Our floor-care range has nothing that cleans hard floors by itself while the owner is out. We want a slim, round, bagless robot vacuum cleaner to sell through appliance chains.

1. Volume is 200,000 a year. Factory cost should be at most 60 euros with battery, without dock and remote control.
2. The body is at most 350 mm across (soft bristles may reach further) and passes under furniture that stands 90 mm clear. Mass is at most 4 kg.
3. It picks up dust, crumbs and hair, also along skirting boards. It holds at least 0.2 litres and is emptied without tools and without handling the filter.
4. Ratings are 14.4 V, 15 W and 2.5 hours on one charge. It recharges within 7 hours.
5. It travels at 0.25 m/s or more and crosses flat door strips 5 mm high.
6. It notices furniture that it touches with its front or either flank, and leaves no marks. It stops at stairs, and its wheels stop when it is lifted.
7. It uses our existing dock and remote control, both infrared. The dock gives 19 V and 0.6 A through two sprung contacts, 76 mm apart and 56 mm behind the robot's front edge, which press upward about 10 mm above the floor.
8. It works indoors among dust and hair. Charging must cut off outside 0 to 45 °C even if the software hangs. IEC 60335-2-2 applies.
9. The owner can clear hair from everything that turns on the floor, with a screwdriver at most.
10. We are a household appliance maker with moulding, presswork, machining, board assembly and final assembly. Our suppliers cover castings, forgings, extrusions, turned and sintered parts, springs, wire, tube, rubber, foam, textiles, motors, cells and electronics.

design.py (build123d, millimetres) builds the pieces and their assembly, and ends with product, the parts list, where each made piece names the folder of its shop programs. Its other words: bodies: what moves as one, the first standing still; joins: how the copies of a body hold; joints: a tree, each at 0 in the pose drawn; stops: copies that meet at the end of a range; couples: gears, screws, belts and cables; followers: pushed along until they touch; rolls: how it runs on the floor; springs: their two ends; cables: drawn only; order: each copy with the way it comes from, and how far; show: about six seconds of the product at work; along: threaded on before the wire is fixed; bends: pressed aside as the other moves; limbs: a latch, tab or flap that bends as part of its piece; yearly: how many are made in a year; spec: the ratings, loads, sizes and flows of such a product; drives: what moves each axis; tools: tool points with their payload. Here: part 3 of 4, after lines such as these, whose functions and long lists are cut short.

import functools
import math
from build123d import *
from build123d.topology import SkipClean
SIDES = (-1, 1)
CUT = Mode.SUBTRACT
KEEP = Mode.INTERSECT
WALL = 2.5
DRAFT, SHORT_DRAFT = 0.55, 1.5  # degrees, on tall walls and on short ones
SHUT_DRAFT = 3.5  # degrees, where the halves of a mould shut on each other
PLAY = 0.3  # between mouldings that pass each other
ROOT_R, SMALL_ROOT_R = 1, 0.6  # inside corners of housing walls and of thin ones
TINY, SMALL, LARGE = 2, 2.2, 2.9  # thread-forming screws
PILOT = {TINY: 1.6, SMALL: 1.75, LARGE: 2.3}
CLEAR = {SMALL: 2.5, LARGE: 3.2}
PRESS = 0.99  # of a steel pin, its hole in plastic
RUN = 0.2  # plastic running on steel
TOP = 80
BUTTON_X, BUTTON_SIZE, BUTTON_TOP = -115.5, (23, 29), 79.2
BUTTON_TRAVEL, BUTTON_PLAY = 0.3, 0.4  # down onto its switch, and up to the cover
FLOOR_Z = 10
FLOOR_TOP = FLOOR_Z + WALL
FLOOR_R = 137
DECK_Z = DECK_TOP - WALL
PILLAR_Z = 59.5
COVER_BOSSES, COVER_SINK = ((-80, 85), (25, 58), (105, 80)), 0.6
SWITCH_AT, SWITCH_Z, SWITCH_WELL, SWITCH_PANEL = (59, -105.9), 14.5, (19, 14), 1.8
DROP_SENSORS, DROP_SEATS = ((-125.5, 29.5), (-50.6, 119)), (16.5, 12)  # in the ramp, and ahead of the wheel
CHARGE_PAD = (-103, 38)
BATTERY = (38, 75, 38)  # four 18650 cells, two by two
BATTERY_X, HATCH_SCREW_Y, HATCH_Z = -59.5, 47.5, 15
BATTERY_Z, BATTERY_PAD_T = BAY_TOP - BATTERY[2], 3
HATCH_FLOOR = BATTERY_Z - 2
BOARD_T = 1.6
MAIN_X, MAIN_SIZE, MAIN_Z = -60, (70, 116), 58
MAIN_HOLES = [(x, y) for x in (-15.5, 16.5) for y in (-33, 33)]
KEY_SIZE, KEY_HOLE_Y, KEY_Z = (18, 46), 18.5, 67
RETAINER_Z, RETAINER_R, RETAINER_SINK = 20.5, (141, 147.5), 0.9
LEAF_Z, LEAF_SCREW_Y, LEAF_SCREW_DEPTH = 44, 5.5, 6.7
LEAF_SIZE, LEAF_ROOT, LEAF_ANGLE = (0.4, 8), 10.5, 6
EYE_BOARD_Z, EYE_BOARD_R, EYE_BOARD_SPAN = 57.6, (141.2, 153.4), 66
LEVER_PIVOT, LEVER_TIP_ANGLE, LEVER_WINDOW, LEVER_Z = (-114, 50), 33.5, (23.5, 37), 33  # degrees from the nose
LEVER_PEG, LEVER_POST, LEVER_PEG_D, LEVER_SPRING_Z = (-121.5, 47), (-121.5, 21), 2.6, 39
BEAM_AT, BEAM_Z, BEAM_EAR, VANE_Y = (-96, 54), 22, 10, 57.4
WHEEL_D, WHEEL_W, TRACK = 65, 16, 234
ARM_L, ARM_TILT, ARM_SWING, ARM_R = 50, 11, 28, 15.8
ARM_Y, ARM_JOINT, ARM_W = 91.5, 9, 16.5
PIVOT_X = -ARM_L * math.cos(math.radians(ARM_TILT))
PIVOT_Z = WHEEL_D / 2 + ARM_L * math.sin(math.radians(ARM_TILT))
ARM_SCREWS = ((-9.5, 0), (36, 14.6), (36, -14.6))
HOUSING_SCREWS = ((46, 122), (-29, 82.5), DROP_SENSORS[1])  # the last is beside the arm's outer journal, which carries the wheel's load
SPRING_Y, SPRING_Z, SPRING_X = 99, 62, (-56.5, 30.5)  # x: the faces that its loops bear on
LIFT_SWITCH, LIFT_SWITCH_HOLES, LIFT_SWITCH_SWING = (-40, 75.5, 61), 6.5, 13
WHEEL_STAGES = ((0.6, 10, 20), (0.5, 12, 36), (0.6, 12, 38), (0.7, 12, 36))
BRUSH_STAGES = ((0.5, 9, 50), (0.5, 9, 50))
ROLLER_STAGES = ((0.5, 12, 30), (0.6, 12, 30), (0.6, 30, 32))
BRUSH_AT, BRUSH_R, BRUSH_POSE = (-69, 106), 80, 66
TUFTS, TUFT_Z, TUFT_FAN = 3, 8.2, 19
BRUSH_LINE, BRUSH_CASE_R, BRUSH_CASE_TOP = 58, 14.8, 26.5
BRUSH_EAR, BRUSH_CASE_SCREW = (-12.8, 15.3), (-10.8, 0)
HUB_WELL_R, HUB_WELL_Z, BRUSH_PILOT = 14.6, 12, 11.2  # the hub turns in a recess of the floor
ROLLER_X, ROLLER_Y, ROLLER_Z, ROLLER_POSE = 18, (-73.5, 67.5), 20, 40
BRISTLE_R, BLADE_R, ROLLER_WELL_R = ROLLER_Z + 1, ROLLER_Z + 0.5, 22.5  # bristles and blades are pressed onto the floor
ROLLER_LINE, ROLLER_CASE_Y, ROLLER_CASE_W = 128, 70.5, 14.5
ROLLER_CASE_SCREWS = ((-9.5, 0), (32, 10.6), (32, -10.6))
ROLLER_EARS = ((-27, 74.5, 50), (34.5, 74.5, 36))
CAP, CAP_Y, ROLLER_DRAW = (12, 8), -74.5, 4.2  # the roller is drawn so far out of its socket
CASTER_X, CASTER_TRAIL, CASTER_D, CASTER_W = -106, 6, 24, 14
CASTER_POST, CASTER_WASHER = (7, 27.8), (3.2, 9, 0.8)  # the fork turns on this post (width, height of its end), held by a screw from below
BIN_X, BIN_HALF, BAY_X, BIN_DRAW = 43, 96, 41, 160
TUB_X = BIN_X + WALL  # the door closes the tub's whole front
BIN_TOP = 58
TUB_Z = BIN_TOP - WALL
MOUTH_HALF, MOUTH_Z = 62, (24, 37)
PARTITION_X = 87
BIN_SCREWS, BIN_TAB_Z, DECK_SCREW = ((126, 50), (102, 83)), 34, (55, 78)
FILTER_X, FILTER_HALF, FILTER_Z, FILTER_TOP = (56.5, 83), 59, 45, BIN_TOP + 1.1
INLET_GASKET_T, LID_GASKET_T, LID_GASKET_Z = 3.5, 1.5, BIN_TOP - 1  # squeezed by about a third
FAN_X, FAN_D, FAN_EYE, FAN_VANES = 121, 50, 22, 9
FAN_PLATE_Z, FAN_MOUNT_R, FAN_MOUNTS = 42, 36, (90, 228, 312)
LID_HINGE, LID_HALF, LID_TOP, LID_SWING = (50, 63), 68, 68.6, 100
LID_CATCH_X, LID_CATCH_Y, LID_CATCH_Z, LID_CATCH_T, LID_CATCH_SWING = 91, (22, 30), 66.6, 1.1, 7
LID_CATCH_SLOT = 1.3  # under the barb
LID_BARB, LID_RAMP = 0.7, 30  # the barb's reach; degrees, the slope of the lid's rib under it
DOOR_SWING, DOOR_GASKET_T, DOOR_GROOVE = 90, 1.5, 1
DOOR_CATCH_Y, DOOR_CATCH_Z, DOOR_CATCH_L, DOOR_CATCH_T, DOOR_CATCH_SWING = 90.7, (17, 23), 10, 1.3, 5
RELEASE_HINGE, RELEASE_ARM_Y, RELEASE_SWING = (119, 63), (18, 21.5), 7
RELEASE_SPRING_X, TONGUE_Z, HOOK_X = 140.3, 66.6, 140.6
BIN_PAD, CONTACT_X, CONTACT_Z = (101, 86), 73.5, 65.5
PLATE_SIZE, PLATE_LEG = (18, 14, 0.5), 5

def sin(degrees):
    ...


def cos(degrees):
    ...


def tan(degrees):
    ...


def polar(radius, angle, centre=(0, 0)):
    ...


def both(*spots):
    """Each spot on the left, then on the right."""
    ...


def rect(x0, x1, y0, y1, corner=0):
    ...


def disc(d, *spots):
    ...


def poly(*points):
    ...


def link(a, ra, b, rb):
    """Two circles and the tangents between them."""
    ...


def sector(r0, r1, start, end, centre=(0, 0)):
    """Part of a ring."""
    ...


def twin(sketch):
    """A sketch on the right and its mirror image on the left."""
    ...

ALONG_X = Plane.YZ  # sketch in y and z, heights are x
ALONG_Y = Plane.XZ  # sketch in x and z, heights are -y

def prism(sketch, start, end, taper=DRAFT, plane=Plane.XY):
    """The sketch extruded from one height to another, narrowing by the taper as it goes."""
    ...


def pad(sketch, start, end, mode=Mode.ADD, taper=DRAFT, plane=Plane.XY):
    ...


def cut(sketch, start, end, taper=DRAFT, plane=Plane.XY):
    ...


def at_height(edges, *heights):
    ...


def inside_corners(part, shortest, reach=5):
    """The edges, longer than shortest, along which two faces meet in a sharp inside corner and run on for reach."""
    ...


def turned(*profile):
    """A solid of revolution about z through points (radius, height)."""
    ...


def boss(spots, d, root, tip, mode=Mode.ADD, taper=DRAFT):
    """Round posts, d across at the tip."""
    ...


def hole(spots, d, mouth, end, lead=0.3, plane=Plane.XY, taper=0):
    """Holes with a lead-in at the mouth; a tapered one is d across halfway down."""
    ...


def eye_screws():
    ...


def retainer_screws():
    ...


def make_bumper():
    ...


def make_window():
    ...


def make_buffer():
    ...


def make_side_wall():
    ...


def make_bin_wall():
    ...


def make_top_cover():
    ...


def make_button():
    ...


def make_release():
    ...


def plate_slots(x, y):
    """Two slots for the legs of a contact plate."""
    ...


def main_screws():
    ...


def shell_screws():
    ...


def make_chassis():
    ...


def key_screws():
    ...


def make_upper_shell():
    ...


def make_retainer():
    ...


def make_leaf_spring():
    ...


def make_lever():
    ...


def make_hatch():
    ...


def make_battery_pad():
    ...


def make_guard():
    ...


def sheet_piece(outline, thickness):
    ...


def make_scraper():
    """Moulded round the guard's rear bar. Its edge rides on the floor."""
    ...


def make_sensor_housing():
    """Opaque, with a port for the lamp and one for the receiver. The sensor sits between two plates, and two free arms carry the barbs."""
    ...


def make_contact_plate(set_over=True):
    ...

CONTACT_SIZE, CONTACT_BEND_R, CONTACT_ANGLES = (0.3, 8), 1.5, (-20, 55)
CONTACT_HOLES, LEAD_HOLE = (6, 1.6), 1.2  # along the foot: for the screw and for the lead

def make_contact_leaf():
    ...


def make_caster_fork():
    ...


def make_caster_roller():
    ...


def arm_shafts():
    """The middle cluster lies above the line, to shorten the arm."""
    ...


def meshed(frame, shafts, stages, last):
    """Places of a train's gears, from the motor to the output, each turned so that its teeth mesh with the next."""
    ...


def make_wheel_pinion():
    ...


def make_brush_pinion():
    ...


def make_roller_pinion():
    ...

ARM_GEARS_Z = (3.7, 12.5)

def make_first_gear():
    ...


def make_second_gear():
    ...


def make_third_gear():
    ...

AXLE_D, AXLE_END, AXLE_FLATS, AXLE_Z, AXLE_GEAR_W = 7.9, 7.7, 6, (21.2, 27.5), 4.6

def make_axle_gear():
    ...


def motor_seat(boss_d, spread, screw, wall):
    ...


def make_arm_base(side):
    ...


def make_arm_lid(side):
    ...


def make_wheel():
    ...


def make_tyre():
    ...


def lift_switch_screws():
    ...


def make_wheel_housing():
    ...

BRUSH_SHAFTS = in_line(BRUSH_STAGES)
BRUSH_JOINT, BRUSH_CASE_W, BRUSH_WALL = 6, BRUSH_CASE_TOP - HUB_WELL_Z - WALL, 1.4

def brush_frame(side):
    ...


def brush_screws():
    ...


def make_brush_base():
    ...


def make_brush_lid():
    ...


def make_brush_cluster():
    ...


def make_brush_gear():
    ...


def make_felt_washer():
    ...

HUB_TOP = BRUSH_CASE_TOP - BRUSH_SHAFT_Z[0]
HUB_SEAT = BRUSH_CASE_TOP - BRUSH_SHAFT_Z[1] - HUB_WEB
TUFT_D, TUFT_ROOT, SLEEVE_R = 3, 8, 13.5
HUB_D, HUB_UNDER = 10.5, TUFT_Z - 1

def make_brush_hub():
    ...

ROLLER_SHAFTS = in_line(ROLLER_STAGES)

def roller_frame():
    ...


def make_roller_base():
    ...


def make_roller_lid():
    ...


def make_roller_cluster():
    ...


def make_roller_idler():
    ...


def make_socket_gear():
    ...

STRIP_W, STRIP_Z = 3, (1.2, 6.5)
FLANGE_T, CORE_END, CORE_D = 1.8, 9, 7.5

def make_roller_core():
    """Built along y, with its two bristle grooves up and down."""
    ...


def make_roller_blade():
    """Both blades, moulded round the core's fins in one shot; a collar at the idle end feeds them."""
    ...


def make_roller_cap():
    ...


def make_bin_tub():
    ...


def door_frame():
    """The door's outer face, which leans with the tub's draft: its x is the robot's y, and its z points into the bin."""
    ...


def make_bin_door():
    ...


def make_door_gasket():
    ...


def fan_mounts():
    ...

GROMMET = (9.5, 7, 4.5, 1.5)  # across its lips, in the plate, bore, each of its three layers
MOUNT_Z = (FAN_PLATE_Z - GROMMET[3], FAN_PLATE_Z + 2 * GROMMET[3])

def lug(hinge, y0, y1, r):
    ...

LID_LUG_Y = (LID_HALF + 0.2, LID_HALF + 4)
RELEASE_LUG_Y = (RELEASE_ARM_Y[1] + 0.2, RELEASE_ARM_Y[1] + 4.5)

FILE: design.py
def make_bin_deck():
    screws = both(*BIN_SCREWS)
    with BuildPart() as deck:
        rails = rect(TUB_X, 104, -BIN_HALF - 2.6, BIN_HALF + 2.6, 2)
        pad(rails + (rect(100, 200, 2 - BIN_HALF, BIN_HALF - 2) & (disc(290) + rect(100, 200, -42, 42) & disc(305))), TUB_Z, BIN_TOP, taper=0)
        dust_room = lambda inset: rect(TUB_X - 0.2 + inset, PARTITION_X - inset + 0.4, WALL + inset - BIN_HALF, BIN_HALF - WALL - inset, 2)
        pad(dust_room(0.2) - dust_room(1.7), TUB_Z, TUB_Z - 2, taper=0)  # lip in the dust room
        cut(lid_outline(0.7), BIN_TOP, LID_GASKET_Z, 0)  # seat of the gasket
        cut(filter_outline(0), TUB_Z, BIN_TOP, 0)
        hole(both(DECK_SCREW), CLEAR[LARGE], BIN_TOP, TUB_Z)
        for side in SIDES:  # two volute walls, one for each end of the grille
            start = 90 * side + 22
            pad(sector(FAN_D / 2 + 2.6, FAN_D / 2 + 4.6, start, start + 128, (FAN_X, 1.6 * -side)), TUB_Z, FAN_PLATE_Z + 2.2)
        hole([(FAN_X, 0)], FAN_EYE, LID_GASKET_Z, TUB_Z, 0.5)
        boss(fan_mounts(), 6.4, TUB_Z + 1, MOUNT_Z[1])
        boss(fan_mounts(), GROMMET[2], MOUNT_Z[1], MOUNT_Z[0])
        hole(fan_mounts(), PILOT[SMALL], MOUNT_Z[0], MOUNT_Z[0] + 6.6, taper=0.6)
        boss(fan_mounts(), 2.6, BIN_TOP + 1, MOUNT_Z[0] + 8, CUT, SHORT_DRAFT)
        boss(screws, 6.2, TUB_Z + 1, BIN_TAB_Z + WALL)
        hole(screws, PILOT[LARGE], BIN_TAB_Z + WALL, BIN_TAB_Z + 11.1, taper=0.6)
        boss(screws, 2.7, BIN_TOP + 1, BIN_TAB_Z + 12.5, CUT, SHORT_DRAFT)
        for side in SIDES:
            for hinge, (y0, y1) in ((LID_HINGE, LID_LUG_Y), (RELEASE_HINGE, RELEASE_LUG_Y)):
                add(lug(hinge, side * y0, side * y1, 3))
                hole([hinge], 2 * PRESS, -side * y1, -side * y0, 0, ALONG_Y)
        boss([(RELEASE_SPRING_X, 0)], 4.2, BIN_TOP - 1, BIN_TOP + 1.5)
        x, z, (y0, y1) = LID_CATCH_X, LID_CATCH_Z, LID_CATCH_Y  # a fingernail bends this hook off the lid
        hook = poly((x, BIN_TOP), (x + LID_CATCH_T + 0.1, BIN_TOP), (x + LID_CATCH_T, LID_TOP), (x + 0.1, LID_TOP), (x - LID_BARB, z + 0.4), (x - LID_BARB, z), (x, z))
        add(prism(hook, 0, -BIN_HALF, 0, ALONG_Y) & prism(rect(x - 5, x + 5, y0, y1), BIN_TOP, TOP, SHUT_DRAFT))
        cut(rect(x - LID_CATCH_SLOT, x, y0, y1), TUB_Z, BIN_TOP, 0)
        cut(twin(plate_slots(*BIN_PAD)), TUB_Z - 3, BIN_TOP, 0)
        fillet(at_height(inside_corners(deck.part, 18), TUB_Z), SMALL_ROOT_R)  # at the roots of the volute walls and posts
    return deck.part

def lid_sizes(inset):
    """Front, rear, half width and corner of the part over the filter, and the radius of the nose over the fan."""
    return LID_HINGE[0] + inset, FILTER_X[1] + 5 - inset, LID_HALF - 3.5 - inset, 3 - inset, FAN_EYE / 2 + 3.6 - inset


def lid_outline(inset):
    front, rear, half, corner, nose = lid_sizes(inset)
    return rect(front, rear, -half, half, corner) + link((FILTER_X[1] - 10, 0), nose, (FAN_X, 0), nose)


LID_GASKET_INSET, LID_GASKET_EYE = 0.8, FAN_EYE + 1


def make_lid_gasket():
    """It lies under the lid's rim and under the filter's flange."""
    return sheet_piece(lid_outline(LID_GASKET_INSET) - filter_outline(0) - disc(LID_GASKET_EYE, (FAN_X, 0)), LID_GASKET_T)


LID_EAR, LID_EAR_HOLE, LID_HEEL = 4.6, 3.4, 6.1


def lid_heel():
    """The corner that stops the open lid on the deck."""
    return polar(LID_HEEL, 180 + math.degrees(math.asin((LID_HINGE[1] - BIN_TOP) / LID_HEEL)) - LID_SWING, LID_HINGE)


def make_bin_lid():
    x, z = LID_HINGE
    heel = lid_heel()
    with BuildPart() as lid:
        pad(lid_outline(0), BIN_TOP, LID_TOP)
        cut(lid_outline(1.8), BIN_TOP, LID_TOP - 2)
        for side in SIDES:
            ear = poly((x - 2.5, z - 2), (x, z - 3), (x + 6, z - 3), (x + 3, heel[1]), heel)
            add(prism(ear, -side * (LID_HALF - 6), -side * (LID_HALF + 1), 0, ALONG_Y) & prism(rect(30, 70, side * (LID_HALF - LID_EAR), side * LID_HALF), z - 3, TOP))
            hole([LID_HINGE], 2 + RUN, -side * LID_HALF, -side * (LID_HALF - LID_EAR_HOLE), 0, ALONG_Y)
            pad(rect(FILTER_X[0] + 1, FILTER_X[1] - 1, side * 34, side * 35.6), LID_TOP - 1, FILTER_TOP + 0.02)  # holds the filters down
        y, top = sum(LID_CATCH_Y) / 2, LID_CATCH_Z - 0.02
        pad(rect(FILTER_X[1] + 4, LID_CATCH_X - 0.1, y - 1, y + 1), BIN_TOP, top)  # the deck's hook catches on this rib
        fillet(at_height(inside_corners(lid.part, 15), LID_TOP - 2), ROOT_R)
        ramp = poly((LID_CATCH_X - LID_BARB, top), (LID_CATCH_X, top), (LID_CATCH_X, top - LID_BARB * tan(LID_RAMP)))
        cut(ramp, -LID_CATCH_Y[0], -LID_CATCH_Y[1], 0, ALONG_Y)  # the barb rides up it and draws the lid down
    return lid.part


def filter_outline(inset):
    return rect(FILTER_X[0] + inset, FILTER_X[1] - inset, inset - FILTER_HALF, FILTER_HALF - inset, max(3 - inset, 1))


def make_filter_frame():
    with BuildPart() as frame:
        pad(filter_outline(0.15), BIN_TOP, FILTER_Z)
        pad(filter_outline(-2), BIN_TOP, FILTER_TOP, taper=0)
        pad(twin(rect(FILTER_X[0] + 8, FILTER_X[1] - 7, FILTER_HALF - 1.2, FILTER_HALF + 0.2)), FILTER_TOP, FILTER_TOP + 6)  # finger tabs
        cut(filter_outline(1.6), FILTER_TOP, FILTER_Z + 1.5)
        pitch = (2 * FILTER_HALF - 6) / 5
        for k in range(-2, 3):
            cut(rect(FILTER_X[0] + 4, FILTER_X[1] - 4, (k - 0.5) * pitch + 1, (k + 0.5) * pitch - 1, 2), FILTER_Z, FILTER_Z + 1.5, 0)
    return frame.part


def make_filter_mesh():
    return sheet_piece(filter_outline(1.8), 0.5)


def make_filter_foam():
    return sheet_piece(filter_outline(1.5), 3)


def make_fan_plate():
    with BuildPart() as plate:
        outline = disc(FAN_D + 10)
        for angle in FAN_MOUNTS:
            outline += link(polar(FAN_MOUNT_R, angle), 5.2, polar(20, angle), 8)
        pad(outline, 0, GROMMET[3], taper=0)
        motor_seat(FAN_MOTOR[2], FAN_MOTOR[4], 2.5, 2)
        hole([polar(FAN_MOUNT_R, angle) for angle in FAN_MOUNTS], GROMMET[1], 0, 2, 0)
    return plate.part


IMPELLER_Z = (4.2, TUB_Z - FAN_PLATE_Z - 0.7)


def make_impeller():
    low, high = IMPELLER_Z
    r = FAN_D / 2
    with BuildSketch() as vane:  # curved backward; the fan turns anticlockwise, seen from above
        with BuildLine():
            ThreePointArc(polar(FAN_EYE / 2 - 1.5, 0), polar(0.68 * r, -32), polar(r - 0.8 - SMALL_ROOT_R, -54))
            offset(amount=0.72)
        make_face()
    with BuildPart() as impeller:
        pad(disc(FAN_D), low, low + 1.3, taper=0)
        with PolarLocations(0, FAN_VANES):
            add(prism(vane.sketch, low + 1, high, SHORT_DRAFT))
        boss([(0, 0)], 5.5, low + 1, low + 6, taper=SHORT_DRAFT)
        hole([(0, 0)], FAN_MOTOR[3], low, low + 6)
        fillet(inside_corners(impeller.part, 10, 4), SMALL_ROOT_R)
    return impeller.part


FLAP_Z, FLAP_T, FLAP_SWING = (MOUTH_Z[0] - 1.5, MOUTH_Z[1] + 7), 0.3, 70


def make_inlet_flap():
    return sheet_piece(rect(-MOUTH_HALF - 2, MOUTH_HALF + 2, *FLAP_Z, 1), FLAP_T)


GASKET_WINDOW = (-MOUTH_HALF - 1, MOUTH_HALF + 1, MOUTH_Z[0], MOUTH_Z[1] + 1, 2)


def make_inlet_gasket():
    low, high = MOUTH_Z
    return sheet_piece(rect(-MOUTH_HALF - 7, MOUTH_HALF + 7, low - 5, high + 7, 3) - rect(*GASKET_WINDOW), INLET_GASKET_T)


# Boards, bare
MAIN_NOTCH = (6, 7)  # the battery's lead comes up here: its front edge and half its width
BOARD_HOLE, SOCKET_PEG = 2.7, (4.59, 3)  # the peg of the Micro-Fit socket: behind its mouth, and across

# Sockets: the middle of each mouth on its board, and the way it faces in degrees
SOCKETS = {
    "battery": (MAIN_NOTCH[0], 0, 0), "roller": (35, 12, 0), "fan": (35, -11.5, 0), "main switch": (35, -43, 0),
    "bumper": (-35, -42.5, 180), "button": (-35, -5, 180), "charge": (-35, 46, 180),
    **{f"{hand} {name}": (x, side * y, side * facing) for side, hand in ((-1, "left"), (1, "right"))
       for name, x, y, facing in (("wheel", 35, 23, 0), ("lift", 28, 58, 90), ("side drop", 2, 58, 90), ("brush", -7, 58, 90),
                                  ("beam", -35, 24.5, 180), ("front drop", -35, 15, 180))}}
PLUG_PITCH = {"JST PH": 2, "JST XH": 2.5, "JST EH": 2.5, "Micro-Fit": 3, "PicoBlade": 1.25}
# Only leads with the same pin-out share a series and a pin count, so that a swapped lead does no harm
PLUGS = {**dict.fromkeys(SOCKETS, "JST PH"), "battery": "Micro-Fit", "roller": "JST XH", "charge": "JST EH",
         **dict.fromkeys(("main switch", "button", "left lift", "right lift"), "PicoBlade")}
KEY_SOCKET = (-9, 9.8, 180)
EYE_SOCKET = (*polar(EYE_BOARD_R[0] + 0.6, 180 - 22), -22)


def make_main_board():
    x, y = MAIN_SIZE[0] / 2, MAIN_SIZE[1] / 2
    with BuildPart() as board:
        pad(rect(-x, x, -y, y, 3) - rect(MAIN_NOTCH[0], x + 5, -MAIN_NOTCH[1], MAIN_NOTCH[1], 2), 0, BOARD_T, taper=0)
        hole(MAIN_HOLES, BOARD_HOLE, 0, BOARD_T, 0)
        hole([(MAIN_NOTCH[0] - SOCKET_PEG[0], 0)], SOCKET_PEG[1], 0, BOARD_T, 0)
    return board.part


def make_button_board():
    x, y = KEY_SIZE[0] / 2, KEY_SIZE[1] / 2
    with BuildPart() as board:
        pad(rect(-x, x, -y, y, 2), 0, BOARD_T, taper=0)
        hole(both((0, KEY_HOLE_Y)), BOARD_HOLE, 0, BOARD_T, 0)
    return board.part


def make_bumper_board():
    with BuildPart() as board:
        pad(sector(*EYE_BOARD_R, 180 - EYE_BOARD_SPAN, 180 + EYE_BOARD_SPAN), 0, BOARD_T, taper=0)
        hole(eye_screws(), BOARD_HOLE, 0, BOARD_T, 0)
    return board.part


# Coil springs: wire, outside, active coils, free and fitted length, ends
SPRINGS = {
    "Wheel spring": (0.8, 7, 54, 55, SPRING_X[1] - SPRING_X[0] + 1.48, "hooks"),  # keeps the tyre gripping when a sill lifts the body
    "Lever spring": (0.45, 4, 28, 20, LEVER_PEG[1] - LEVER_POST[1] + LEVER_PEG_D + 0.55, "hooks"),
    "Release spring": (0.6, 6, 4, 11, TONGUE_Z - BIN_TOP, "closed"),
}


def coil(name):
    wire, outside, coils, free, fitted, ends = SPRINGS[name]
    loop, neck = (outside - wire) / 2, 0.73 * outside * (ends == "hooks")
    with BuildPart() as spring:
        pad(disc(outside) - disc(outside - 2 * wire), neck, fitted - neck, taper=0)
        if ends == "hooks":
            with Locations(*[Location((0, 0, z), (90, 0, 0)) for z in (loop, fitted - loop)]):
                Torus(loop, wire / 2)
    return spring.part


def make_wheel_spring():
    return coil("Wheel spring")


def make_lever_spring():
    return coil("Lever spring")


def make_release_spring():
    return coil("Release spring")


# Bought parts. Motors: can, its length, boss, shaft, spread and size of the face screws, length of the shaft
WHEEL_MOTOR = (24.4, 30.8, 6.4, 2, 17, 3, 8)
BRUSH_MOTOR = (32, 19.5, 6.2, 2, 17, 2.5, 7)
ROLLER_MOTOR = (27.7, 37.8, 10, 2.3, 16, 2.5, 11)
FAN_MOTOR = (28, 19, 7, 2, 16, 2.5, 10)
SHAFT_PRESS = 0.015


def motor(sizes, encoder=False):
    can, long, neck, shaft, spread, thread, reach = sizes
    with BuildPart() as body:
        pad(disc(can), 0, 3 - long, taper=0)
        chamfer(body.faces().sort_by(Axis.Z)[-1].edges(), 0.5)
        pad(disc(can - 0.8), 3 - long, -long, taper=0)
        pad(disc(neck), 0, 1.5, taper=0)
        if encoder:  # Hall board with its plug
            pad(disc(can - 1), -long, -long - 1.6, taper=0)
            pad(rect(7.5, 11.5, -5, 5), -long - 1.6, -long - 6, taper=0)
        else:
            pad(disc(neck), -long, -long - 1.5, taper=0)
            pad(twin(rect(-1.2, 1.2, can / 3, can / 3 + 0.5)), -long, -long - 3.5, taper=0)
        hole([(0, 0)], shaft + 0.06, 1.5, -long - 2, 0)
        hole([(0, -spread / 2), (0, spread / 2)], thread, 0, -4, 0)
    return body.part


def motor_threads(sizes):
    spread, d = sizes[4:6]
    return [{"male": False, "d": d, "pitch": {3: 0.5, 2.5: 0.45}[d], "from": [0, s * spread / 2, 0], "to": [0, s * spread / 2, -4]} for s in SIDES]


def motor_shaft(sizes, encoder=False):
    long, d, reach = sizes[1], sizes[3] + SHAFT_PRESS, sizes[6]
    with BuildPart() as shaft:
        pad(disc(d), -long - 1.5, reach, taper=0)
        chamfer(shaft.edges().sort_by(Axis.Z)[-1], 0.2)
        if encoder:  # magnet ring
            pad(disc(d), 3 - long, -long - 6, taper=0)
            pad(disc(13), -long - 3, -long - 5.5, taper=0)
    return shaft.part


def screw(d, long, head_d, head_h, point):
    """Pan head with a cross recess."""
    with BuildPart() as body:
        add(turned((0, -long), (d * (0.3 if point > 1 else 0.38), -long), (d / 2, point - long), (d / 2, 0), (head_d / 2, 0),
                   (head_d / 2, 0.55 * head_h), (0.32 * head_d, head_h), (0, head_h)))
        cut(rect(-0.45 * d, 0.45 * d, -0.1 * d, 0.1 * d) + rect(-0.1 * d, 0.1 * d, -0.45 * d, 0.45 * d), head_h, 0.4 * head_h, 0)
    return body.part


def tapping(d, long):
    return screw(d, long, 1.9 * d, 0.83 * d, 0.5 * d)


def dowel(d, long):
    with BuildPart() as pin:
        pad(disc(d), 0, long, taper=0)
        chamfer(pin.edges().filter_by(GeomType.CIRCLE), d / 10)
    return pin.part


def ring(bore, outside, long):
    return sheet_piece(disc(outside) - disc(bore), long)


def make_grommet():
    lips, neck, bore, layer = (GROMMET[0] / 2, GROMMET[1] / 2, GROMMET[2] / 2 + 0.03, GROMMET[3])
    with BuildPart() as grommet:
        add(turned((bore, -layer), (lips, -layer), (lips, 0), (neck, 0), (neck, layer), (lips, layer), (lips, 2 * layer), (bore, 2 * layer)))
    return grommet.part


BATTERY_SOCKET = (5, 9, 19)  # a 3-way Micro-Fit 3.0 socket on the pack's rear face: its depth, foot and mouth


def make_battery():
    x, y, z = BATTERY
    with BuildPart() as pack:
        pad(rect(-x / 2, x / 2, 0, z, 9), -y / 2, y / 2, taper=0, plane=ALONG_Y)
        fillet(pack.faces().filter_by(Axis.Y).edges(), 1.5)  # its shrink sleeve
        pad(rect(x / 2 - 1, x / 2 + BATTERY_SOCKET[0], -6.35, 6.35), *BATTERY_SOCKET[1:], taper=0)
    return pack.part


def bristle_tuft():
    """A bundle of bristles that fans out and droops to the floor."""
    neck, count = 44, 9
    width = lambda r: 1.3 + (TUFT_FAN / 2 - 1.3) * (max(r - 30, 0) / (BRUSH_R - 30)) ** 1.8
    stations = (SLEEVE_R + 1, 30, neck, 54, 64, 72, BRUSH_R)
    edge = lambda share, radii: [(r - 0.6 * share * share * (r == BRUSH_R), share * width(r)) for r in radii]
    outline = edge(-1, stations[:3])
    for k in range(count):
        a, b = -1 + 2 * k / (count - 0.3), -1 + 2 * (k + 0.7) / (count - 0.3)
        outline += edge(a, stations[3:]) + edge(b, stations[:2:-1]) + (edge(b + 0.03, [neck]) if k < count - 1 else [])
    plan = poly(*outline, *edge(1, stations[2::-1]))
    side = poly((SLEEVE_R, TUFT_Z + 1.1), (26, TUFT_Z + 0.9), (58, 4.8), (BRUSH_R + 1, 3.2), (BRUSH_R + 1, 2.3), (58, 3.7), (BRUSH_R + 1, 1),
                (BRUSH_R + 1, 0), (BRUSH_R - 4, 0), (58, 2.6), (26, TUFT_Z - 1.3), (SLEEVE_R, TUFT_Z - 1.1))
    with BuildPart() as tuft:
        pad(plan, -1, HUB_WELL_Z, taper=0)
        pad(side, -15, 15, KEEP, 0, ALONG_Y)
        pad(disc(TUFT_D, (0, TUFT_Z)), TUFT_ROOT, SLEEVE_R + 4, taper=0, plane=ALONG_X)
    return tuft.part


def make_bristle_star():
    """Three tufts whose roots are fused to a ring."""
    with BuildPart() as star:
        pad(disc(22) - disc(HUB_D + PLAY), HUB_UNDER - 1, HUB_UNDER, taper=0)
        with PolarLocations(0, TUFTS):
            add(bristle_tuft())
    return star.part


def make_bristle_strip():
    """Tufts in a plastic back, leaning so that their tips form a V."""
    first, last, count = ROLLER_Y[0] + CORE_END + 2.3, ROLLER_Y[1] - 3.3, 23
    low, high = STRIP_Z
    with BuildPart() as brush:
        pad(rect(-STRIP_W / 2, STRIP_W / 2, first, last), low, high + 2, taper=0)
        for k in range(count):
            lean = 22 * (2 * abs(2 * k / (count - 1) - 1) - 1)
            long = math.sqrt(BRISTLE_R ** 2 - ((high + 1) * sin(lean)) ** 2) - (high + 1) * cos(lean) - 0.2
            place = Location((0, first + 2.2 + k * (last - first - 4.4) / (count - 1), high + 1), (0, lean, 0))
            add(place * prism(rect(-0.8, 0.8, -2, 2), long, 0, 1.2))
    return brush.part


PLEATS_H = FILTER_TOP - FILTER_Z - 5


def make_pleated_filter():
    with BuildPart() as element:
        pad(filter_outline(1.62), PLEATS_H, 0)  # its foam edging is drawn as it lies squeezed in the frame
        for y in range(6 - FILTER_HALF, FILTER_HALF - 5, 4):
            pad(poly((y - 1.6, PLEATS_H), (y, 1), (y + 1.6, PLEATS_H)), FILTER_X[0] + 3.3, FILTER_X[1] - 3.3, CUT, 0, ALONG_X)
    return element.part


DROP_PINS, DROP_PIN_TOP = ((-1.3, -1.3), (-1.3, 1.3), (1.3, 1.3), (1.3, -1.3)), 10  # anode, collector, emitter, cathode


def make_drop_sensor():
    with BuildPart() as sensor:
        pad(rect(-2.45, 2.45, -3.2, 3.2), 0, 6.5, taper=0)
        pad(disc(0.5, *DROP_PINS), 6.5, DROP_PIN_TOP, taper=0)
    return sensor.part


def make_beam_sensor():
    with BuildPart() as sensor:
        pad(rect(-6.5, 6.5, -3, 3), 0, 10, taper=0)
        cut(rect(-2.5, 2.5, -4, 4), 3, 10, 0)
        pad(link((5, 0), 3, (BEAM_EAR, 0), 3), 0, 2, taper=0)
        hole([(BEAM_EAR, 0)], CLEAR[SMALL], 0, 2, 0)
    return sensor.part


MICROSWITCH_HINGE, MICROSWITCH_H = (-3.9, -5.6), 5.8


def make_microswitch():
    with BuildPart() as switch:
        pad(rect(-3.25, 3.25, -6.4, 6.4), 0, MICROSWITCH_H, taper=0)
        for y in (-5.08, 0, 5.08):
            pad(rect(3.25, 6.5, y - 0.45, y + 0.45), 2.7, 3.1, taper=0)
        hole([(1.7, s * LIFT_SWITCH_HOLES / 2) for s in SIDES], 2.1, 0, MICROSWITCH_H, 0)  # D2F pattern, for screws of 2
        for low in (0, MICROSWITCH_H - 1.3):  # cheeks of the lever's hinge
            pad(rect(-4.7, -3, -6.4, -4.8), low, low + 1.3, taper=0)
        hole([MICROSWITCH_HINGE], 0.9, 0, MICROSWITCH_H, 0)
    return switch.part


def make_microswitch_lever():
    with BuildPart() as lever:
        pad(Pos(*MICROSWITCH_HINGE) * Rot(0, 0, LIFT_SWITCH_SWING) * rect(-0.15, 0.15, 0, 15), 1.35, MICROSWITCH_H - 1.35, taper=0)
        pad(disc(0.8, MICROSWITCH_HINGE), 0.2, MICROSWITCH_H - 0.2, taper=0)
    return lever.part


def make_tact_switch():
    with BuildPart() as switch:
        pad(rect(-3, 3, -3, 3), 0, 3.5, taper=0)
        hole([(0, 0)], 3.6, 3.5, 1.5, 0)
    return switch.part


def make_tact_plunger():
    with BuildPart() as plunger:
        pad(disc(3.5), 1.5 + BUTTON_TRAVEL, 5, taper=0)
    return plunger.part


def make_main_switch():
    with BuildPart() as housing:
        pad(rect(-7.5, 7.5, -5.25, 5.25, 1), 0, 1.5, taper=0)
        pad(rect(-6.6, 6.6, -4.1, 4.1), 0, -10.5, taper=0)
        for side in SIDES:  # snap wedges
            pad(poly((side * 6.55, -0.8), (side * 7.3, -2.6), (side * 6.55, -6.8)), -1.9, 1.9, taper=0, plane=ALONG_Y)
        cut(rect(-5.6, 5.6, -3.4, 3.4), -4, 2, 0)
        hole([(0, 0.75)], 1.3, -3.85, 3.85, 0, ALONG_Y)
        pad(rect(-0.4, 0.4, -1.4, 1.4) + rect(4.6, 5.4, -1.4, 1.4), -10.5, -16.5, taper=0)
    return housing.part


def make_main_rocker():
    with BuildPart() as rocker:
        face = disc(10.9) & poly((0, 1.05), (5.45, 2.1), (5.45, -2), (-5.45, -2), (-5.45, 2.1))
        pad(Pos(0, 0.75) * Rot(0, 0, 11) * face, -3.25, 3.25, taper=0, plane=ALONG_Y)
        pad(disc(1.2, (0, 0.75)), -3.8, 3.8, taper=0, plane=ALONG_Y)
    return rocker.part


# Where the copies go
UP, DOWN, FORE, AFT, ACROSS = [0, 0, 1], [0, 0, -1], [-1, 0, 0], [1, 0, 0], [0, 1, 0]


def upward(spots, z):
    """Places of screws that go in from below."""
    return [Location((x, y, z), (180, 0, 0)) for x, y in spots]


def downward(spots, z):
    return [Location((x, y, z)) for x, y in spots]


def pointing(origin, z_dir, x_dir=None):
    return Plane(origin=origin, x_dir=x_dir, z_dir=z_dir).location


def arm_frame(side):
    return pointing((PIVOT_X, side * ARM_Y, PIVOT_Z), (0, side, 0), (cos(ARM_TILT), 0, -sin(ARM_TILT)))


def on_side(spots, side):
    return [(x, -side * y) for x, y in spots]


def face_screws(frame, sizes, wall):
    return [frame * Pos(0, s * sizes[4] / 2, wall) for s in SIDES]


def brush_turn(side):
    return side * BRUSH_POSE


ARM = {s: arm_frame(s) for s in SIDES}
ARM_GEARS = {s: meshed(ARM[s], on_side(arm_shafts(), s), WHEEL_STAGES, 0) for s in SIDES}
BRUSH = {s: brush_frame(s) for s in SIDES}
BRUSH_GEARS = {s: meshed(BRUSH[s], BRUSH_SHAFTS, BRUSH_STAGES, s * BRUSH_LINE - brush_turn(s)) for s in SIDES}
HUB = {s: Location((BRUSH_AT[0], s * BRUSH_AT[1], 0), (0, 0, brush_turn(s))) for s in SIDES}
DRIVE = roller_frame()
DRIVE_GEARS = meshed(DRIVE, ROLLER_SHAFTS, ROLLER_STAGES, ROLLER_LINE - 180 + ROLLER_POSE)
ROLLER_AXIS = Location((ROLLER_X, 0, ROLLER_Z))
ROLLER = ROLLER_AXIS * Rot(0, ROLLER_POSE, 0)
FAN = Location((FAN_X, 0, FAN_PLATE_Z))
CASTER = Location((CASTER_X, 0, 0))
HOME = Location((0, 0, 0))
MAIN_SWITCH = Location((*SWITCH_AT, SWITCH_Z), (180, 0, 0))
DOOR = door_frame()
DROPS = [Location((x, s * y, seat)) for (x, y), seat in zip(DROP_SENSORS, DROP_SEATS) for s in SIDES]
LIFT = {s: Location((LIFT_SWITCH[0], s * LIFT_SWITCH[1], LIFT_SWITCH[2] + (s < 0) * MICROSWITCH_H), ((s < 0) * 180, 0, 0)) for s in SIDES}
WHEEL_SPRING = {s: pointing((SPRING_X[0] - 0.86, s * SPRING_Y, SPRING_Z), AFT, ACROSS) for s in SIDES}
LEVER_SPRING = {s: pointing((LEVER_POST[0], s * (LEVER_POST[1] - LEVER_PEG_D / 2 - 0.275), LEVER_SPRING_Z), (0, s, 0), AFT) for s in SIDES}

SCREWS = {
    "Short screw": {
        "cover": upward(both(*COVER_BOSSES), DECK_Z + COVER_SINK),
        "button board": upward(key_screws(), KEY_Z - BOARD_T),
        "contacts": upward(both((CONTACT_X, BIN_PAD[1])), CONTACT_Z - CONTACT_SIZE[0]),
        "main board": downward(main_screws(), MAIN_Z + BOARD_T),
        "leaf": [pointing((-FLOOR_R - LEAF_SIZE[0], s * LEAF_SCREW_Y, LEAF_Z), (-1, 0, 0)) for s in SIDES],
        "levers": downward(both(LEVER_PIVOT), LEVER_Z + 6.8),
        "beams": downward(both((BEAM_AT[0] + BEAM_EAR, BEAM_AT[1])), BEAM_Z + 2),
        "bumper board": upward(eye_screws(), EYE_BOARD_Z - BOARD_T),
        "brush cases": [BRUSH[s] * Pos(*BRUSH_CASE_SCREW, BRUSH_JOINT + 2) for s in SIDES],
        "hubs": upward(both(BRUSH_AT), HUB_SEAT),
        "fan": upward(fan_mounts(), MOUNT_Z[0] - 0.5)},
    "Middle screw": {
        "retainer": upward(retainer_screws(), RETAINER_Z + RETAINER_SINK),
        "brush drives": downward(brush_screws(), BRUSH_CASE_TOP - BRUSH_JOINT + 2)},
    "Switch screw": {"lift switches": downward([(x, s * y) for s in SIDES for x, y in lift_switch_screws()], LIFT_SWITCH[2] + MICROSWITCH_H)},
    "Long screw": {
        "arms": [ARM[s] * Pos(x, y, ARM_W) for s in SIDES for x, y in ARM_SCREWS],
        "roller case": [DRIVE * Pos(x, y, ROLLER_CASE_W) for x, y in ROLLER_CASE_SCREWS]},
    "Mounting screw": {
        "housings": downward(both(*HOUSING_SCREWS), PIVOT_Z + WALL),
        "roller drive": [Location((x, y, z + WALL)) for x, y, z in ROLLER_EARS],
        "bin deck": downward(both(DECK_SCREW), BIN_TOP),
        "hatch": upward(both((BATTERY_X, HATCH_SCREW_Y)), FLOOR_TOP),
        "wheels": [ARM_GEARS[s][-1] * Pos(0, 0, AXLE_Z[1] + 2.2) for s in SIDES],
        "caster": upward([(CASTER_X, 0)], CASTER_POST[1] - CASTER_WASHER[2])},
    "Body screw": {
        "shell": upward(shell_screws(), PILLAR_Z - WALL),
        "bin": upward(both(*BIN_SCREWS), BIN_TAB_Z - WALL)},
    "Wheel motor screw": {"arms": [place for s in SIDES for place in face_screws(ARM[s], WHEEL_MOTOR, 2)]},
    "Motor screw": {
        "brushes": [place for s in SIDES for place in face_screws(BRUSH[s], BRUSH_MOTOR, 1.6)],
        "roller": face_screws(DRIVE, ROLLER_MOTOR, 2),
        "fan": face_screws(FAN, FAN_MOTOR, GROMMET[3])},
}


def places(piece):
    return [place for group in SCREWS[piece].values() for place in group]


if __name__ == "__main__":
    wheel_motor, wheel_shaft = motor(WHEEL_MOTOR, True), motor_shaft(WHEEL_MOTOR, True)
    wheel_pinion, first_gear, second_gear, third_gear = make_wheel_pinion(), make_first_gear(), make_second_gear(), make_third_gear()
    axle_gear, wheel, tyre, wheel_spring = make_axle_gear(), make_wheel(), make_tyre(), make_wheel_spring()
    brush_motor, brush_shaft, brush_pinion = motor(BRUSH_MOTOR), motor_shaft(BRUSH_MOTOR), make_brush_pinion()
    brush_base, brush_lid, brush_cluster, brush_gear = make_brush_base(), make_brush_lid(), make_brush_cluster(), make_brush_gear()
    brush_hub, bristle_star, felt_washer = make_brush_hub(), make_bristle_star(), make_felt_washer()
    bristle_strip, grommet = make_bristle_strip(), make_grommet()
    contact_plate, contact_leaf, lever_spring = make_contact_plate(), make_contact_leaf(), make_lever_spring()
    sensor_housing, drop_sensor, beam_sensor = make_sensor_housing(), make_drop_sensor(), make_beam_sensor()
    microswitch, microswitch_lever = make_microswitch(), make_microswitch_lever()
    gear_pin, brush_pin, roller_pin, hinge_pin, pivot_pin = dowel(2, 14), dowel(1.5, 10), dowel(2, 12), dowel(2, 8), dowel(4, 12)
    output_pin, door_pin, switch_screw = dowel(1.5, 8), dowel(2, 10), tapping(TINY, 10)
    axle_bush, washer = ring(8, 12, 8), ring(3.2, 7, 0.5)
    short_screw, middle_screw, long_screw = tapping(SMALL, 6.5), tapping(SMALL, 9.5), tapping(SMALL, 13)
    mounting_screw, body_screw = tapping(LARGE, 9.5), tapping(LARGE, 13)
    wheel_motor_screw, motor_screw = screw(3, 5, 5.6, 2.4, 0.36), screw(2.5, 5, 5, 2.1, 0.3)
    assembly = Compound(children=[
        HOME * make_chassis(),  # Chassis-1
        HOME * make_upper_shell(),  # Upper shell-1
        HOME * make_top_cover(),  # Top cover-1
        HOME * make_side_wall(-1),  # Left side wall-1
        HOME * make_side_wall(1),  # Right side wall-1
        Location((BUTTON_X, 0, 0)) * make_button(),  # Start button-1
        Location((BUTTON_X, 0, KEY_Z), (180, 0, 0)) * make_button_board(),  # Button board-1
        Location((BUTTON_X, 0, KEY_Z)) * make_tact_switch(),  # Start switch-1
        Location((BUTTON_X, 0, KEY_Z)) * make_tact_plunger(),  # Start switch plunger-1
        Location((MAIN_X, 0, MAIN_Z)) * make_main_board(),  # Main board-1
        Location((BATTERY_X, 0, BATTERY_Z)) * make_battery(),  # Battery-1
        Location((BATTERY_X, 0, HATCH_FLOOR)) * make_battery_pad(),  # Battery pad-1
        HOME * make_hatch(),  # Battery hatch-1
        MAIN_SWITCH * make_main_switch(),  # Main switch-1
        MAIN_SWITCH * make_main_rocker(),  # Main switch rocker-1
        *[place * contact_plate for place in downward(both(CHARGE_PAD), FLOOR_Z - PLATE_SIZE[2]) + upward(both(BIN_PAD), BIN_TOP + PLATE_SIZE[2])],  # Contact plate
        *[place * contact_leaf for place in downward(both((CONTACT_X - CONTACT_HOLES[0], BIN_PAD[1])), CONTACT_Z - CONTACT_SIZE[0])],  # Contact leaf
        *[place * sensor_housing for place in DROPS],  # Sensor housing
        *[place * drop_sensor for place in DROPS],  # Drop sensor
        HOME * make_bumper(),  # Bumper-1
        HOME * make_window(),  # Sensor window-1
        HOME * make_buffer(),  # Buffer-1
        HOME * make_retainer(),  # Bumper retainer-1
        Location((0, 0, EYE_BOARD_Z), (180, 0, 0)) * make_bumper_board(),  # Bumper board-1
        pointing((-FLOOR_R, 0, LEAF_Z), (-1, 0, 0), (0, 1, 0)) * make_leaf_spring(),  # Leaf spring-1
        HOME * make_lever(-1),  # Left lever-1
        HOME * make_lever(1),  # Right lever-1
        *[LEVER_SPRING[s] * lever_spring for s in SIDES],  # Lever spring
        *[place * washer for place in downward(both(LEVER_PIVOT), LEVER_Z + 6.3)],  # Lever washer
        *[place * beam_sensor for place in downward(both(BEAM_AT), BEAM_Z)],  # Beam sensor
        ARM[-1] * make_arm_base(-1),  # Left arm base-1
        ARM[1] * make_arm_base(1),  # Right arm base-1
        ARM[-1] * make_arm_lid(-1),  # Left arm lid-1
        ARM[1] * make_arm_lid(1),  # Right arm lid-1
        HOME * make_wheel_housing(-1),  # Left wheel housing-1
        HOME * make_wheel_housing(1),  # Right wheel housing-1
        *[ARM[s] * wheel_motor for s in SIDES],  # Wheel motor
        *[ARM[s] * wheel_shaft for s in SIDES],  # Wheel motor shaft
        *[ARM_GEARS[s][0] * wheel_pinion for s in SIDES],  # Wheel pinion
        *[ARM_GEARS[s][1] * first_gear for s in SIDES],  # First gear
        *[ARM_GEARS[s][2] * second_gear for s in SIDES],  # Second gear
        *[ARM_GEARS[s][3] * third_gear for s in SIDES],  # Third gear
        *[ARM_GEARS[s][4] * axle_gear for s in SIDES],  # Axle gear
        *[place * Pos(0, 0, 0.9) * gear_pin for s in SIDES for place in ARM_GEARS[s][1:4]],  # Gear pin
        *[ARM_GEARS[s][4] * Pos(0, 0, ARM_GEARS_Z[1] + 0.2) * axle_bush for s in SIDES],  # Axle bush
        *[ARM[s] * Pos(0, 0, ARM_GEARS_Z[1] - 0.8) * pivot_pin for s in SIDES],  # Pivot pin
        *[ARM_GEARS[s][4] * wheel for s in SIDES],  # Wheel
        *[ARM_GEARS[s][4] * Pos(0, 0, TRACK / 2 - ARM_Y) * tyre for s in SIDES],  # Tyre
        *[WHEEL_SPRING[s] * wheel_spring for s in SIDES],  # Wheel spring
        *[LIFT[s] * microswitch for s in SIDES],  # Lift switch
        *[LIFT[s] * microswitch_lever for s in SIDES],  # Lift switch lever
        CASTER * make_caster_fork(),  # Caster fork-1
        CASTER * Pos(0, 0, CASTER_POST[1] - CASTER_WASHER[2]) * ring(*CASTER_WASHER),  # Caster washer-1
        CASTER * pointing((CASTER_TRAIL, 0, CASTER_D / 2), (0, 1, 0)) * make_caster_roller(),  # Caster roller-1
        CASTER * pointing((CASTER_TRAIL, -10, CASTER_D / 2), (0, 1, 0)) * dowel(3, 20),  # Caster axle-1
        *[BRUSH[s] * brush_base for s in SIDES],  # Brush case
        *[BRUSH[s] * brush_lid for s in SIDES],  # Brush case lid
        *[BRUSH[s] * brush_motor for s in SIDES],  # Brush motor
        *[BRUSH[s] * brush_shaft for s in SIDES],  # Brush motor shaft
        *[BRUSH_GEARS[s][0] * brush_pinion for s in SIDES],  # Brush pinion

        *[BRUSH_GEARS[s][1] * brush_cluster for s in SIDES],  # Brush cluster
        *[BRUSH_GEARS[s][2] * brush_gear for s in SIDES],  # Brush gear
        *[BRUSH_GEARS[s][1] * Pos(0, 0, 0.9) * brush_pin for s in SIDES],  # Brush pin
        *[BRUSH_GEARS[s][2] * Pos(0, 0, 0.9) * output_pin for s in SIDES],  # Brush gear pin
        *[HUB[s] * Pos(0, 0, HUB_TOP) * felt_washer for s in SIDES],  # Felt washer
        *[HUB[s] * brush_hub for s in SIDES],  # Brush hub
        *[HUB[s] * bristle_star for s in SIDES],  # Bristle star
        DRIVE * make_roller_base(),  # Roller case-1
        DRIVE * make_roller_lid(),  # Roller case lid-1
        DRIVE * motor(ROLLER_MOTOR),  # Roller motor-1
        DRIVE * motor_shaft(ROLLER_MOTOR),  # Roller motor shaft-1
        DRIVE_GEARS[0] * make_roller_pinion(),  # Roller pinion-1
        DRIVE_GEARS[1] * make_roller_cluster(),  # Roller cluster-1
        DRIVE_GEARS[2] * make_roller_idler(),  # Roller idler-1
        DRIVE_GEARS[3] * make_socket_gear(),  # Socket gear-1
        *[place * Pos(0, 0, 0.9) * roller_pin for place in DRIVE_GEARS[1:3]],  # Roller gear pin
        ROLLER * make_roller_core(),  # Roller core-1
        *[ROLLER * Rot(0, turn, 0) * bristle_strip for turn in (0, 180)],  # Bristle strip
        ROLLER * make_roller_blade(),  # Roller blade-1
        ROLLER * pointing((0, ROLLER_Y[0] + 8, 0), (0, -1, 0)) * dowel(3, 14),  # Roller pin-1
        ROLLER_AXIS * pointing((0, CAP_Y, 0), (0, -1, 0), (1, 0, 0)) * make_roller_cap(),  # Roller cap-1
        ROLLER_AXIS * pointing((0, CAP_Y, 0), (0, -1, 0)) * ring(3.04, 6, 4),  # Roller bush-1
        HOME * make_guard(),  # Roller guard-1
        HOME * make_scraper(),  # Scraper-1
        HOME * make_bin_tub(),  # Bin tub-1
        DOOR * make_bin_door(),  # Bin door-1
        DOOR * Pos(0, 0, WALL - DOOR_GROOVE) * make_door_gasket(),  # Door gasket-1
        HOME * make_bin_deck(),  # Bin deck-1
        HOME * make_bin_wall(),  # Bin wall-1
        HOME * make_bin_lid(),  # Bin lid-1
        HOME * make_release(),  # Bin release-1
        Location((RELEASE_SPRING_X, 0, BIN_TOP)) * make_release_spring(),  # Release spring-1
        *[pointing((RELEASE_HINGE[0], s * RELEASE_ARM_Y[0], RELEASE_HINGE[1]), (0, s, 0)) * hinge_pin for s in SIDES],  # Hinge pin
        *[pointing((LID_HINGE[0], s * (LID_HALF - 3.2), LID_HINGE[1]), (0, s, 0)) * door_pin for s in SIDES],  # Door pin
        HOME * make_filter_frame(),  # Filter frame-1
        Location((0, 0, FILTER_Z + 1.5)) * make_filter_mesh(),  # Filter mesh-1
        Location((0, 0, FILTER_Z + 2)) * make_filter_foam(),  # Filter foam-1
        Location((0, 0, FILTER_Z + 5)) * make_pleated_filter(),  # Pleated filter-1
        DOOR * Pos(0, 0, WALL) * make_inlet_flap(),  # Inlet flap-1
        DOOR * Pos(0, 0, -INLET_GASKET_T) * make_inlet_gasket(),  # Inlet gasket-1
        Location((0, 0, LID_GASKET_Z)) * make_lid_gasket(),  # Lid gasket-1
        FAN * make_fan_plate(),  # Fan plate-1
        FAN * motor(FAN_MOTOR),  # Fan motor-1
        FAN * motor_shaft(FAN_MOTOR),  # Fan motor shaft-1
        FAN * make_impeller(),  # Impeller-1
        *[place * grommet for place in downward(fan_mounts(), FAN_PLATE_Z)],  # Fan grommet
        *[place * washer for place in upward(fan_mounts(), MOUNT_Z[0])],  # Fan washer
        *[place * switch_screw for place in places("Switch screw")],  # Switch screw
        *[place * short_screw for place in places("Short screw")],  # Short screw
        *[place * middle_screw for place in places("Middle screw")],  # Middle screw
        *[place * long_screw for place in places("Long screw")],  # Long screw
        *[place * mounting_screw for place in places("Mounting screw")],  # Mounting screw
        *[place * body_screw for place in places("Body screw")],  # Body screw
        *[place * wheel_motor_screw for place in places("Wheel motor screw")],  # Wheel motor screw
        *[place * motor_screw for place in places("Motor screw")],  # Motor screw
    ])


# The product
HAND = {-1: "Left", 1: "Right"}
BLACK = "#1b1b1c plastic"


def one(piece, side):
    """The left or the right copy of a piece that has two."""
    return f"{piece}-{1 if side < 0 else 2}"


def own(piece, side):
    return f"{HAND[side]} {piece}-1"


def named(joint, side):
    return f"{HAND[side].lower()} {joint}"


def several(piece, count, side=None):
    copies = [f"{piece}-{k + 1}" for k in range(count)]
    return copies if side is None else copies[:count // 2] if side < 0 else copies[count // 2:]


def screws(piece, use, side=None):
    groups = SCREWS[piece]
    first = sum(len(groups[name]) for name in list(groups)[:list(groups).index(use)])
    copies = [f"{piece}-{first + k + 1}" for k in range(len(groups[use]))]
    return copies if side is None else [copy for copy, place in zip(copies, groups[use]) if place.position.Y * side > 0]


def at(place):
    return [round(value, 3) for value in place.position]


def put(copies, way=None, travel=30, **more):
    return {"put": [copies] if isinstance(copies, str) else copies, **({"from": way, "travel": travel} if way else {}), **more}


def group(name, *steps):
    return {"group": name, "steps": list(steps)}


def hinge(name, on, point, axis, **more):
    return {"name": name, "type": "hinge", "on": on, "moves": name, "at": list(point), "axis": axis, **more}


def slide(name, on, point, axis, travel, **more):
    return {"name": name, "type": "slide", "on": on, "moves": name, "at": list(point), "axis": axis, "range": [0, travel], **more}


def made(material, finish, *names, **more):
    return {name: {"folder": name.lower().replace(" ", "_"), "material": material, "finish": finish, **more} for name in names}


def bought(name, material, finish, grams, **more):
    return {"bought": name, "material": material, "finish": finish, "grams": grams, **more}


def motor_pieces(piece, name, sizes, grams, encoder=False):
    shaft = round(7.8e-3 * motor_shaft(sizes, encoder).volume, 1)
    return {piece: bought(name, "steel", "zinc steel", grams - shaft, threads=motor_threads(sizes)), f"{piece} shaft": bought(name, "steel", "steel", shaft)}


def train(joints, copies, stages):
    """Couples of a gear train; joints and copies run from the motor to the output."""
    return [{"follows": joints[k], "drive": joints[k + 1], "ratio": -wheel / pinion, "between": [copies[k], copies[k + 1]]}
            for k, (module, pinion, wheel) in reversed(list(enumerate(stages)))]


def wheel_train(side):
    return ([named(joint, side) for joint in ("wheel rotor", "first gear", "second gear", "third gear", "wheel")],
            [one(piece, side) for piece in ("Wheel pinion", "First gear", "Second gear", "Third gear", "Axle gear")])


def brush_train(side):
    return ([named(joint, side) for joint in ("brush rotor", "brush cluster", "brush")],
            [one(piece, side) for piece in ("Brush pinion", "Brush cluster", "Brush gear")])


ROLLER_TRAIN = (["roller rotor", "roller cluster", "roller idler", "roller"], ["Roller pinion-1", "Roller cluster-1", "Roller idler-1", "Socket gear-1"])


def side_bodies(s):
    bodies = {joint: [copy] for joints, copies in (wheel_train(s), brush_train(s)) for joint, copy in zip(joints, copies)}
    bodies[named("wheel rotor", s)] += [one("Wheel motor shaft", s)]
    bodies[named("wheel", s)] += [one("Wheel", s), one("Tyre", s), *screws("Mounting screw", "wheels", s)]
    bodies[named("brush rotor", s)] += [one("Brush motor shaft", s)]
    bodies[named("brush", s)] += [one("Brush hub", s), one("Bristle star", s), *screws("Short screw", "hubs", s)]
    return {named("arm", s): [own("arm base", s), own("arm lid", s), one("Wheel motor", s), one("Axle bush", s), one("Pivot pin", s),
                              *several("Gear pin", 6, s), *screws("Long screw", "arms", s), *screws("Wheel motor screw", "arms", s)],
            **bodies, named("lever", s): [own("lever", s)], named("lift switch", s): [one("Lift switch lever", s)]}


def side_joints(s):
    arm = named("arm", s)
    return [hinge(arm, "frame", at(ARM[s]), ACROSS, range=[0, ARM_SWING], lifted=True),
            *[hinge(joint, arm, at(place), ACROSS) for joint, place in zip(wheel_train(s)[0], ARM_GEARS[s])],
            *[hinge(joint, "frame", at(place), UP) for joint, place in zip(brush_train(s)[0], BRUSH_GEARS[s])],
            hinge(named("lever", s), "frame", (LEVER_PIVOT[0], s * LEVER_PIVOT[1], LEVER_Z + 3), [0, 0, -s], range=[0, 10]),
            hinge(named("lift switch", s), "frame", at(LIFT[s] * Pos(*MICROSWITCH_HINGE, MICROSWITCH_H / 2)), [0, 0, -s], range=[0, LIFT_SWITCH_SWING])]


def side_joins(s):
    return [*[[pin, own("arm base", s), "press"] for pin in several("Gear pin", 6, s)],
            [one("Pivot pin", s), own("arm lid", s), "press"], [one("Axle bush", s), own("arm lid", s), "press"],
            [one("Wheel pinion", s), one("Wheel motor shaft", s), "press"], [one("Tyre", s), one("Wheel", s), "overmould"],
            *[[pin, one("Brush case", s), "press"] for pin in (one("Brush pin", s), one("Brush gear pin", s))],
            [one("Brush pinion", s), one("Brush motor shaft", s), "press"], [one("Felt washer", s), one("Brush case lid", s), "glue"],
            [one("Bristle star", s), one("Brush hub", s), "glue"]]


def door_catch(s):
    y, (low, high) = s * (DOOR_CATCH_Y - DOOR_CATCH_T / 2), DOOR_CATCH_Z
    return {"name": named("door catch", s), "of": "Bin door-1", "box": [[y - 2, low - 1, WALL + PLAY], [y + 2, high + 1, WALL + DOOR_CATCH_L + 3]],
            "at": at(DOOR * Pos(y, (low + high) / 2, WALL + PLAY)), "axis": [0, 0, -s], "range": [0, DOOR_CATCH_SWING]}


def arm_steps(s):
    out, inward = [0, s, 0], [0, -s, 0]
    return [group(named("arm lid", s), put(own("arm lid", s)), put([one("Axle bush", s), one("Pivot pin", s)], out, 15)),
            group(named("wheel", s), put(one("Wheel", s)), put(one("Tyre", s), out, 20)),
            group(named("arm", s), put(own("arm base", s)), put([one("Wheel motor", s), one("Wheel motor shaft", s)], inward, 25),
                  put(screws("Wheel motor screw", "arms", s), out, 20), put(one("Wheel pinion", s), out, 15),
                  put(several("Gear pin", 6, s), out, 20), put([one("First gear", s), one("Third gear", s)], out, 20),
                  put([one("Second gear", s), one("Axle gear", s)], out, 20), put("@" + named("arm lid", s), out, 25),
                  put(screws("Long screw", "arms", s), out, 20), put("@" + named("wheel", s), out, 20),
                  put(screws("Mounting screw", "wheels", s), out, 20)),
            put("@" + named("arm", s), UP, 70),
            group(named("housing", s), put(own("wheel housing", s)), put([one("Lift switch", s), one("Lift switch lever", s)], UP, 15),
                  put(screws("Switch screw", "lift switches", s), UP, 20)),
            put("@" + named("housing", s), UP, 50), put(screws("Mounting screw", "housings", s), UP, 40),
            put(one("Wheel spring", s), UP, 15)]  # stretched over horn and buttress


def brush_drive_steps(s):
    return [group(named("brush drive", s), put(one("Brush case", s)), put([one("Brush motor", s), one("Brush motor shaft", s)], UP, 15),
                  put(screws("Motor screw", "brushes", s), DOWN, 15), put(one("Brush pinion", s), DOWN, 15),
                  put([one("Brush pin", s), one("Brush gear pin", s)], DOWN, 15), put(one("Brush cluster", s), DOWN, 15), put(one("Brush gear", s), DOWN, 15),
                  put(one("Brush case lid", s), DOWN, 20), put(screws("Short screw", "brush cases", s), DOWN, 15), put(one("Felt washer", s), DOWN, 10)),
            put("@" + named("brush drive", s), UP, 60), put(screws("Middle screw", "brush drives", s), UP, 55)]


def side_brush_steps(s):
    return [group(named("side brush", s), put(one("Brush hub", s)), put(one("Bristle star", s), DOWN, 10)),
            put("@" + named("side brush", s), DOWN, 15), put(screws("Short screw", "hubs", s), DOWN, 15)]


LEFTWARD = [0, -1, 0]
GROOVE_WAYS = [[s * sin(ROLLER_POSE), 0, s * cos(ROLLER_POSE)] for s in (1, -1)]
ORDER = [
    put("Chassis-1"), put(several("Contact plate", 4, -1), DOWN, 15), put(["Main switch-1", "Main switch rocker-1"], DOWN, 25),
    *[step for k in range(1, 5) for step in (group(f"drop sensor {k}", put(f"Sensor housing-{k}"), put(f"Drop sensor-{k}", UP, 12)),
                                             put(f"@drop sensor {k}", DOWN, 22))],
    put("Caster fork-1", DOWN, 45), put("Caster washer-1", DOWN, 45), put(screws("Mounting screw", "caster"), DOWN, 45),
    group("caster roller", put("Caster roller-1"), put("Caster axle-1", ACROSS, 25)), put("@caster roller", DOWN, 20),
    *brush_drive_steps(-1), *brush_drive_steps(1),
    group("roller drive", put("Roller case-1"), put(["Roller motor-1", "Roller motor shaft-1"], LEFTWARD, 20),
          put(screws("Motor screw", "roller"), ACROSS, 15), put("Roller pinion-1", ACROSS, 15), put(several("Roller gear pin", 2), ACROSS, 15),
          put(["Roller cluster-1", "Socket gear-1"], ACROSS, 20), put("Roller idler-1", ACROSS, 15), put("Roller case lid-1", ACROSS, 15),
          put(screws("Long screw", "roller case"), ACROSS, 20)),
    put("@roller drive", UP, 60), put(screws("Mounting screw", "roller drive"), UP, 40),
    *arm_steps(-1), *arm_steps(1),
    put(several("Beam sensor", 2), UP, 45), put(screws("Short screw", "beams"), UP, 45),
    put(["Left lever-1", "Right lever-1"], UP, 40), put(several("Lever washer", 2), UP, 30), put(screws("Short screw", "levers"), UP, 30),
    put(several("Lever spring", 2), UP, 30), put("Leaf spring-1", FORE, 15), put(screws("Short screw", "leaf"), FORE, 15),
    put("Main board-1", UP, 20), put(screws("Short screw", "main board"), UP, 20),
    group("fan", put("Fan plate-1"), put(["Fan motor-1", "Fan motor shaft-1"], DOWN, 15), put(screws("Motor screw", "fan"), UP, 15),
          put("Impeller-1", UP, 15), put(several("Fan grommet", 3), UP, 10)),
    group("filter", put("Filter frame-1"), put("Filter mesh-1", UP, 20), put("Filter foam-1", UP, 20), put("Pleated filter-1", UP, 20)),
    group("bin deck", put("Bin deck-1"), put(several("Contact plate", 4, 1), UP, 10), put("Lid gasket-1", UP, 15), put("@fan", DOWN, 30),
          put(several("Fan washer", 3), DOWN, 25), put(screws("Short screw", "fan"), DOWN, 25), put("Release spring-1", UP, 15), put("Bin release-1", UP, 25),
          put("Hinge pin-1", LEFTWARD, 12), put("Hinge pin-2", ACROSS, 12), put("@filter", UP, 20), put("Bin lid-1", path=[[-1, 0, 0], [0, 0, 25]])),
    group("bin door", put("Bin door-1"), put(["Inlet flap-1", "Door gasket-1"], AFT, 20), put("Inlet gasket-1", FORE, 10)),
    group("bin", put("Bin tub-1"), put("@bin deck", UP, 45), put(screws("Mounting screw", "bin deck"), UP, 20),
          put("Bin wall-1", AFT, 70), put(screws("Body screw", "bin"), DOWN, 45),
          put("@bin door", FORE, 25), put("Door pin-1", LEFTWARD, 14), put("Door pin-2", ACROSS, 14)),
    put("@bin", AFT, 120),
    group("bumper", put("Bumper-1"), put("Sensor window-1", FORE, 150), put("Buffer-1", FORE, 150),
          put("Bumper board-1", AFT, 160), put(screws("Short screw", "bumper board"), DOWN, 45)),
    put("@bumper", FORE, 170), put("Bumper retainer-1", DOWN, 25), put(screws("Middle screw", "retainer"), DOWN, 25),  # its lead is plugged in from above
    group("button board", put("Button board-1"), put(["Start switch-1", "Start switch plunger-1"], UP, 10)),
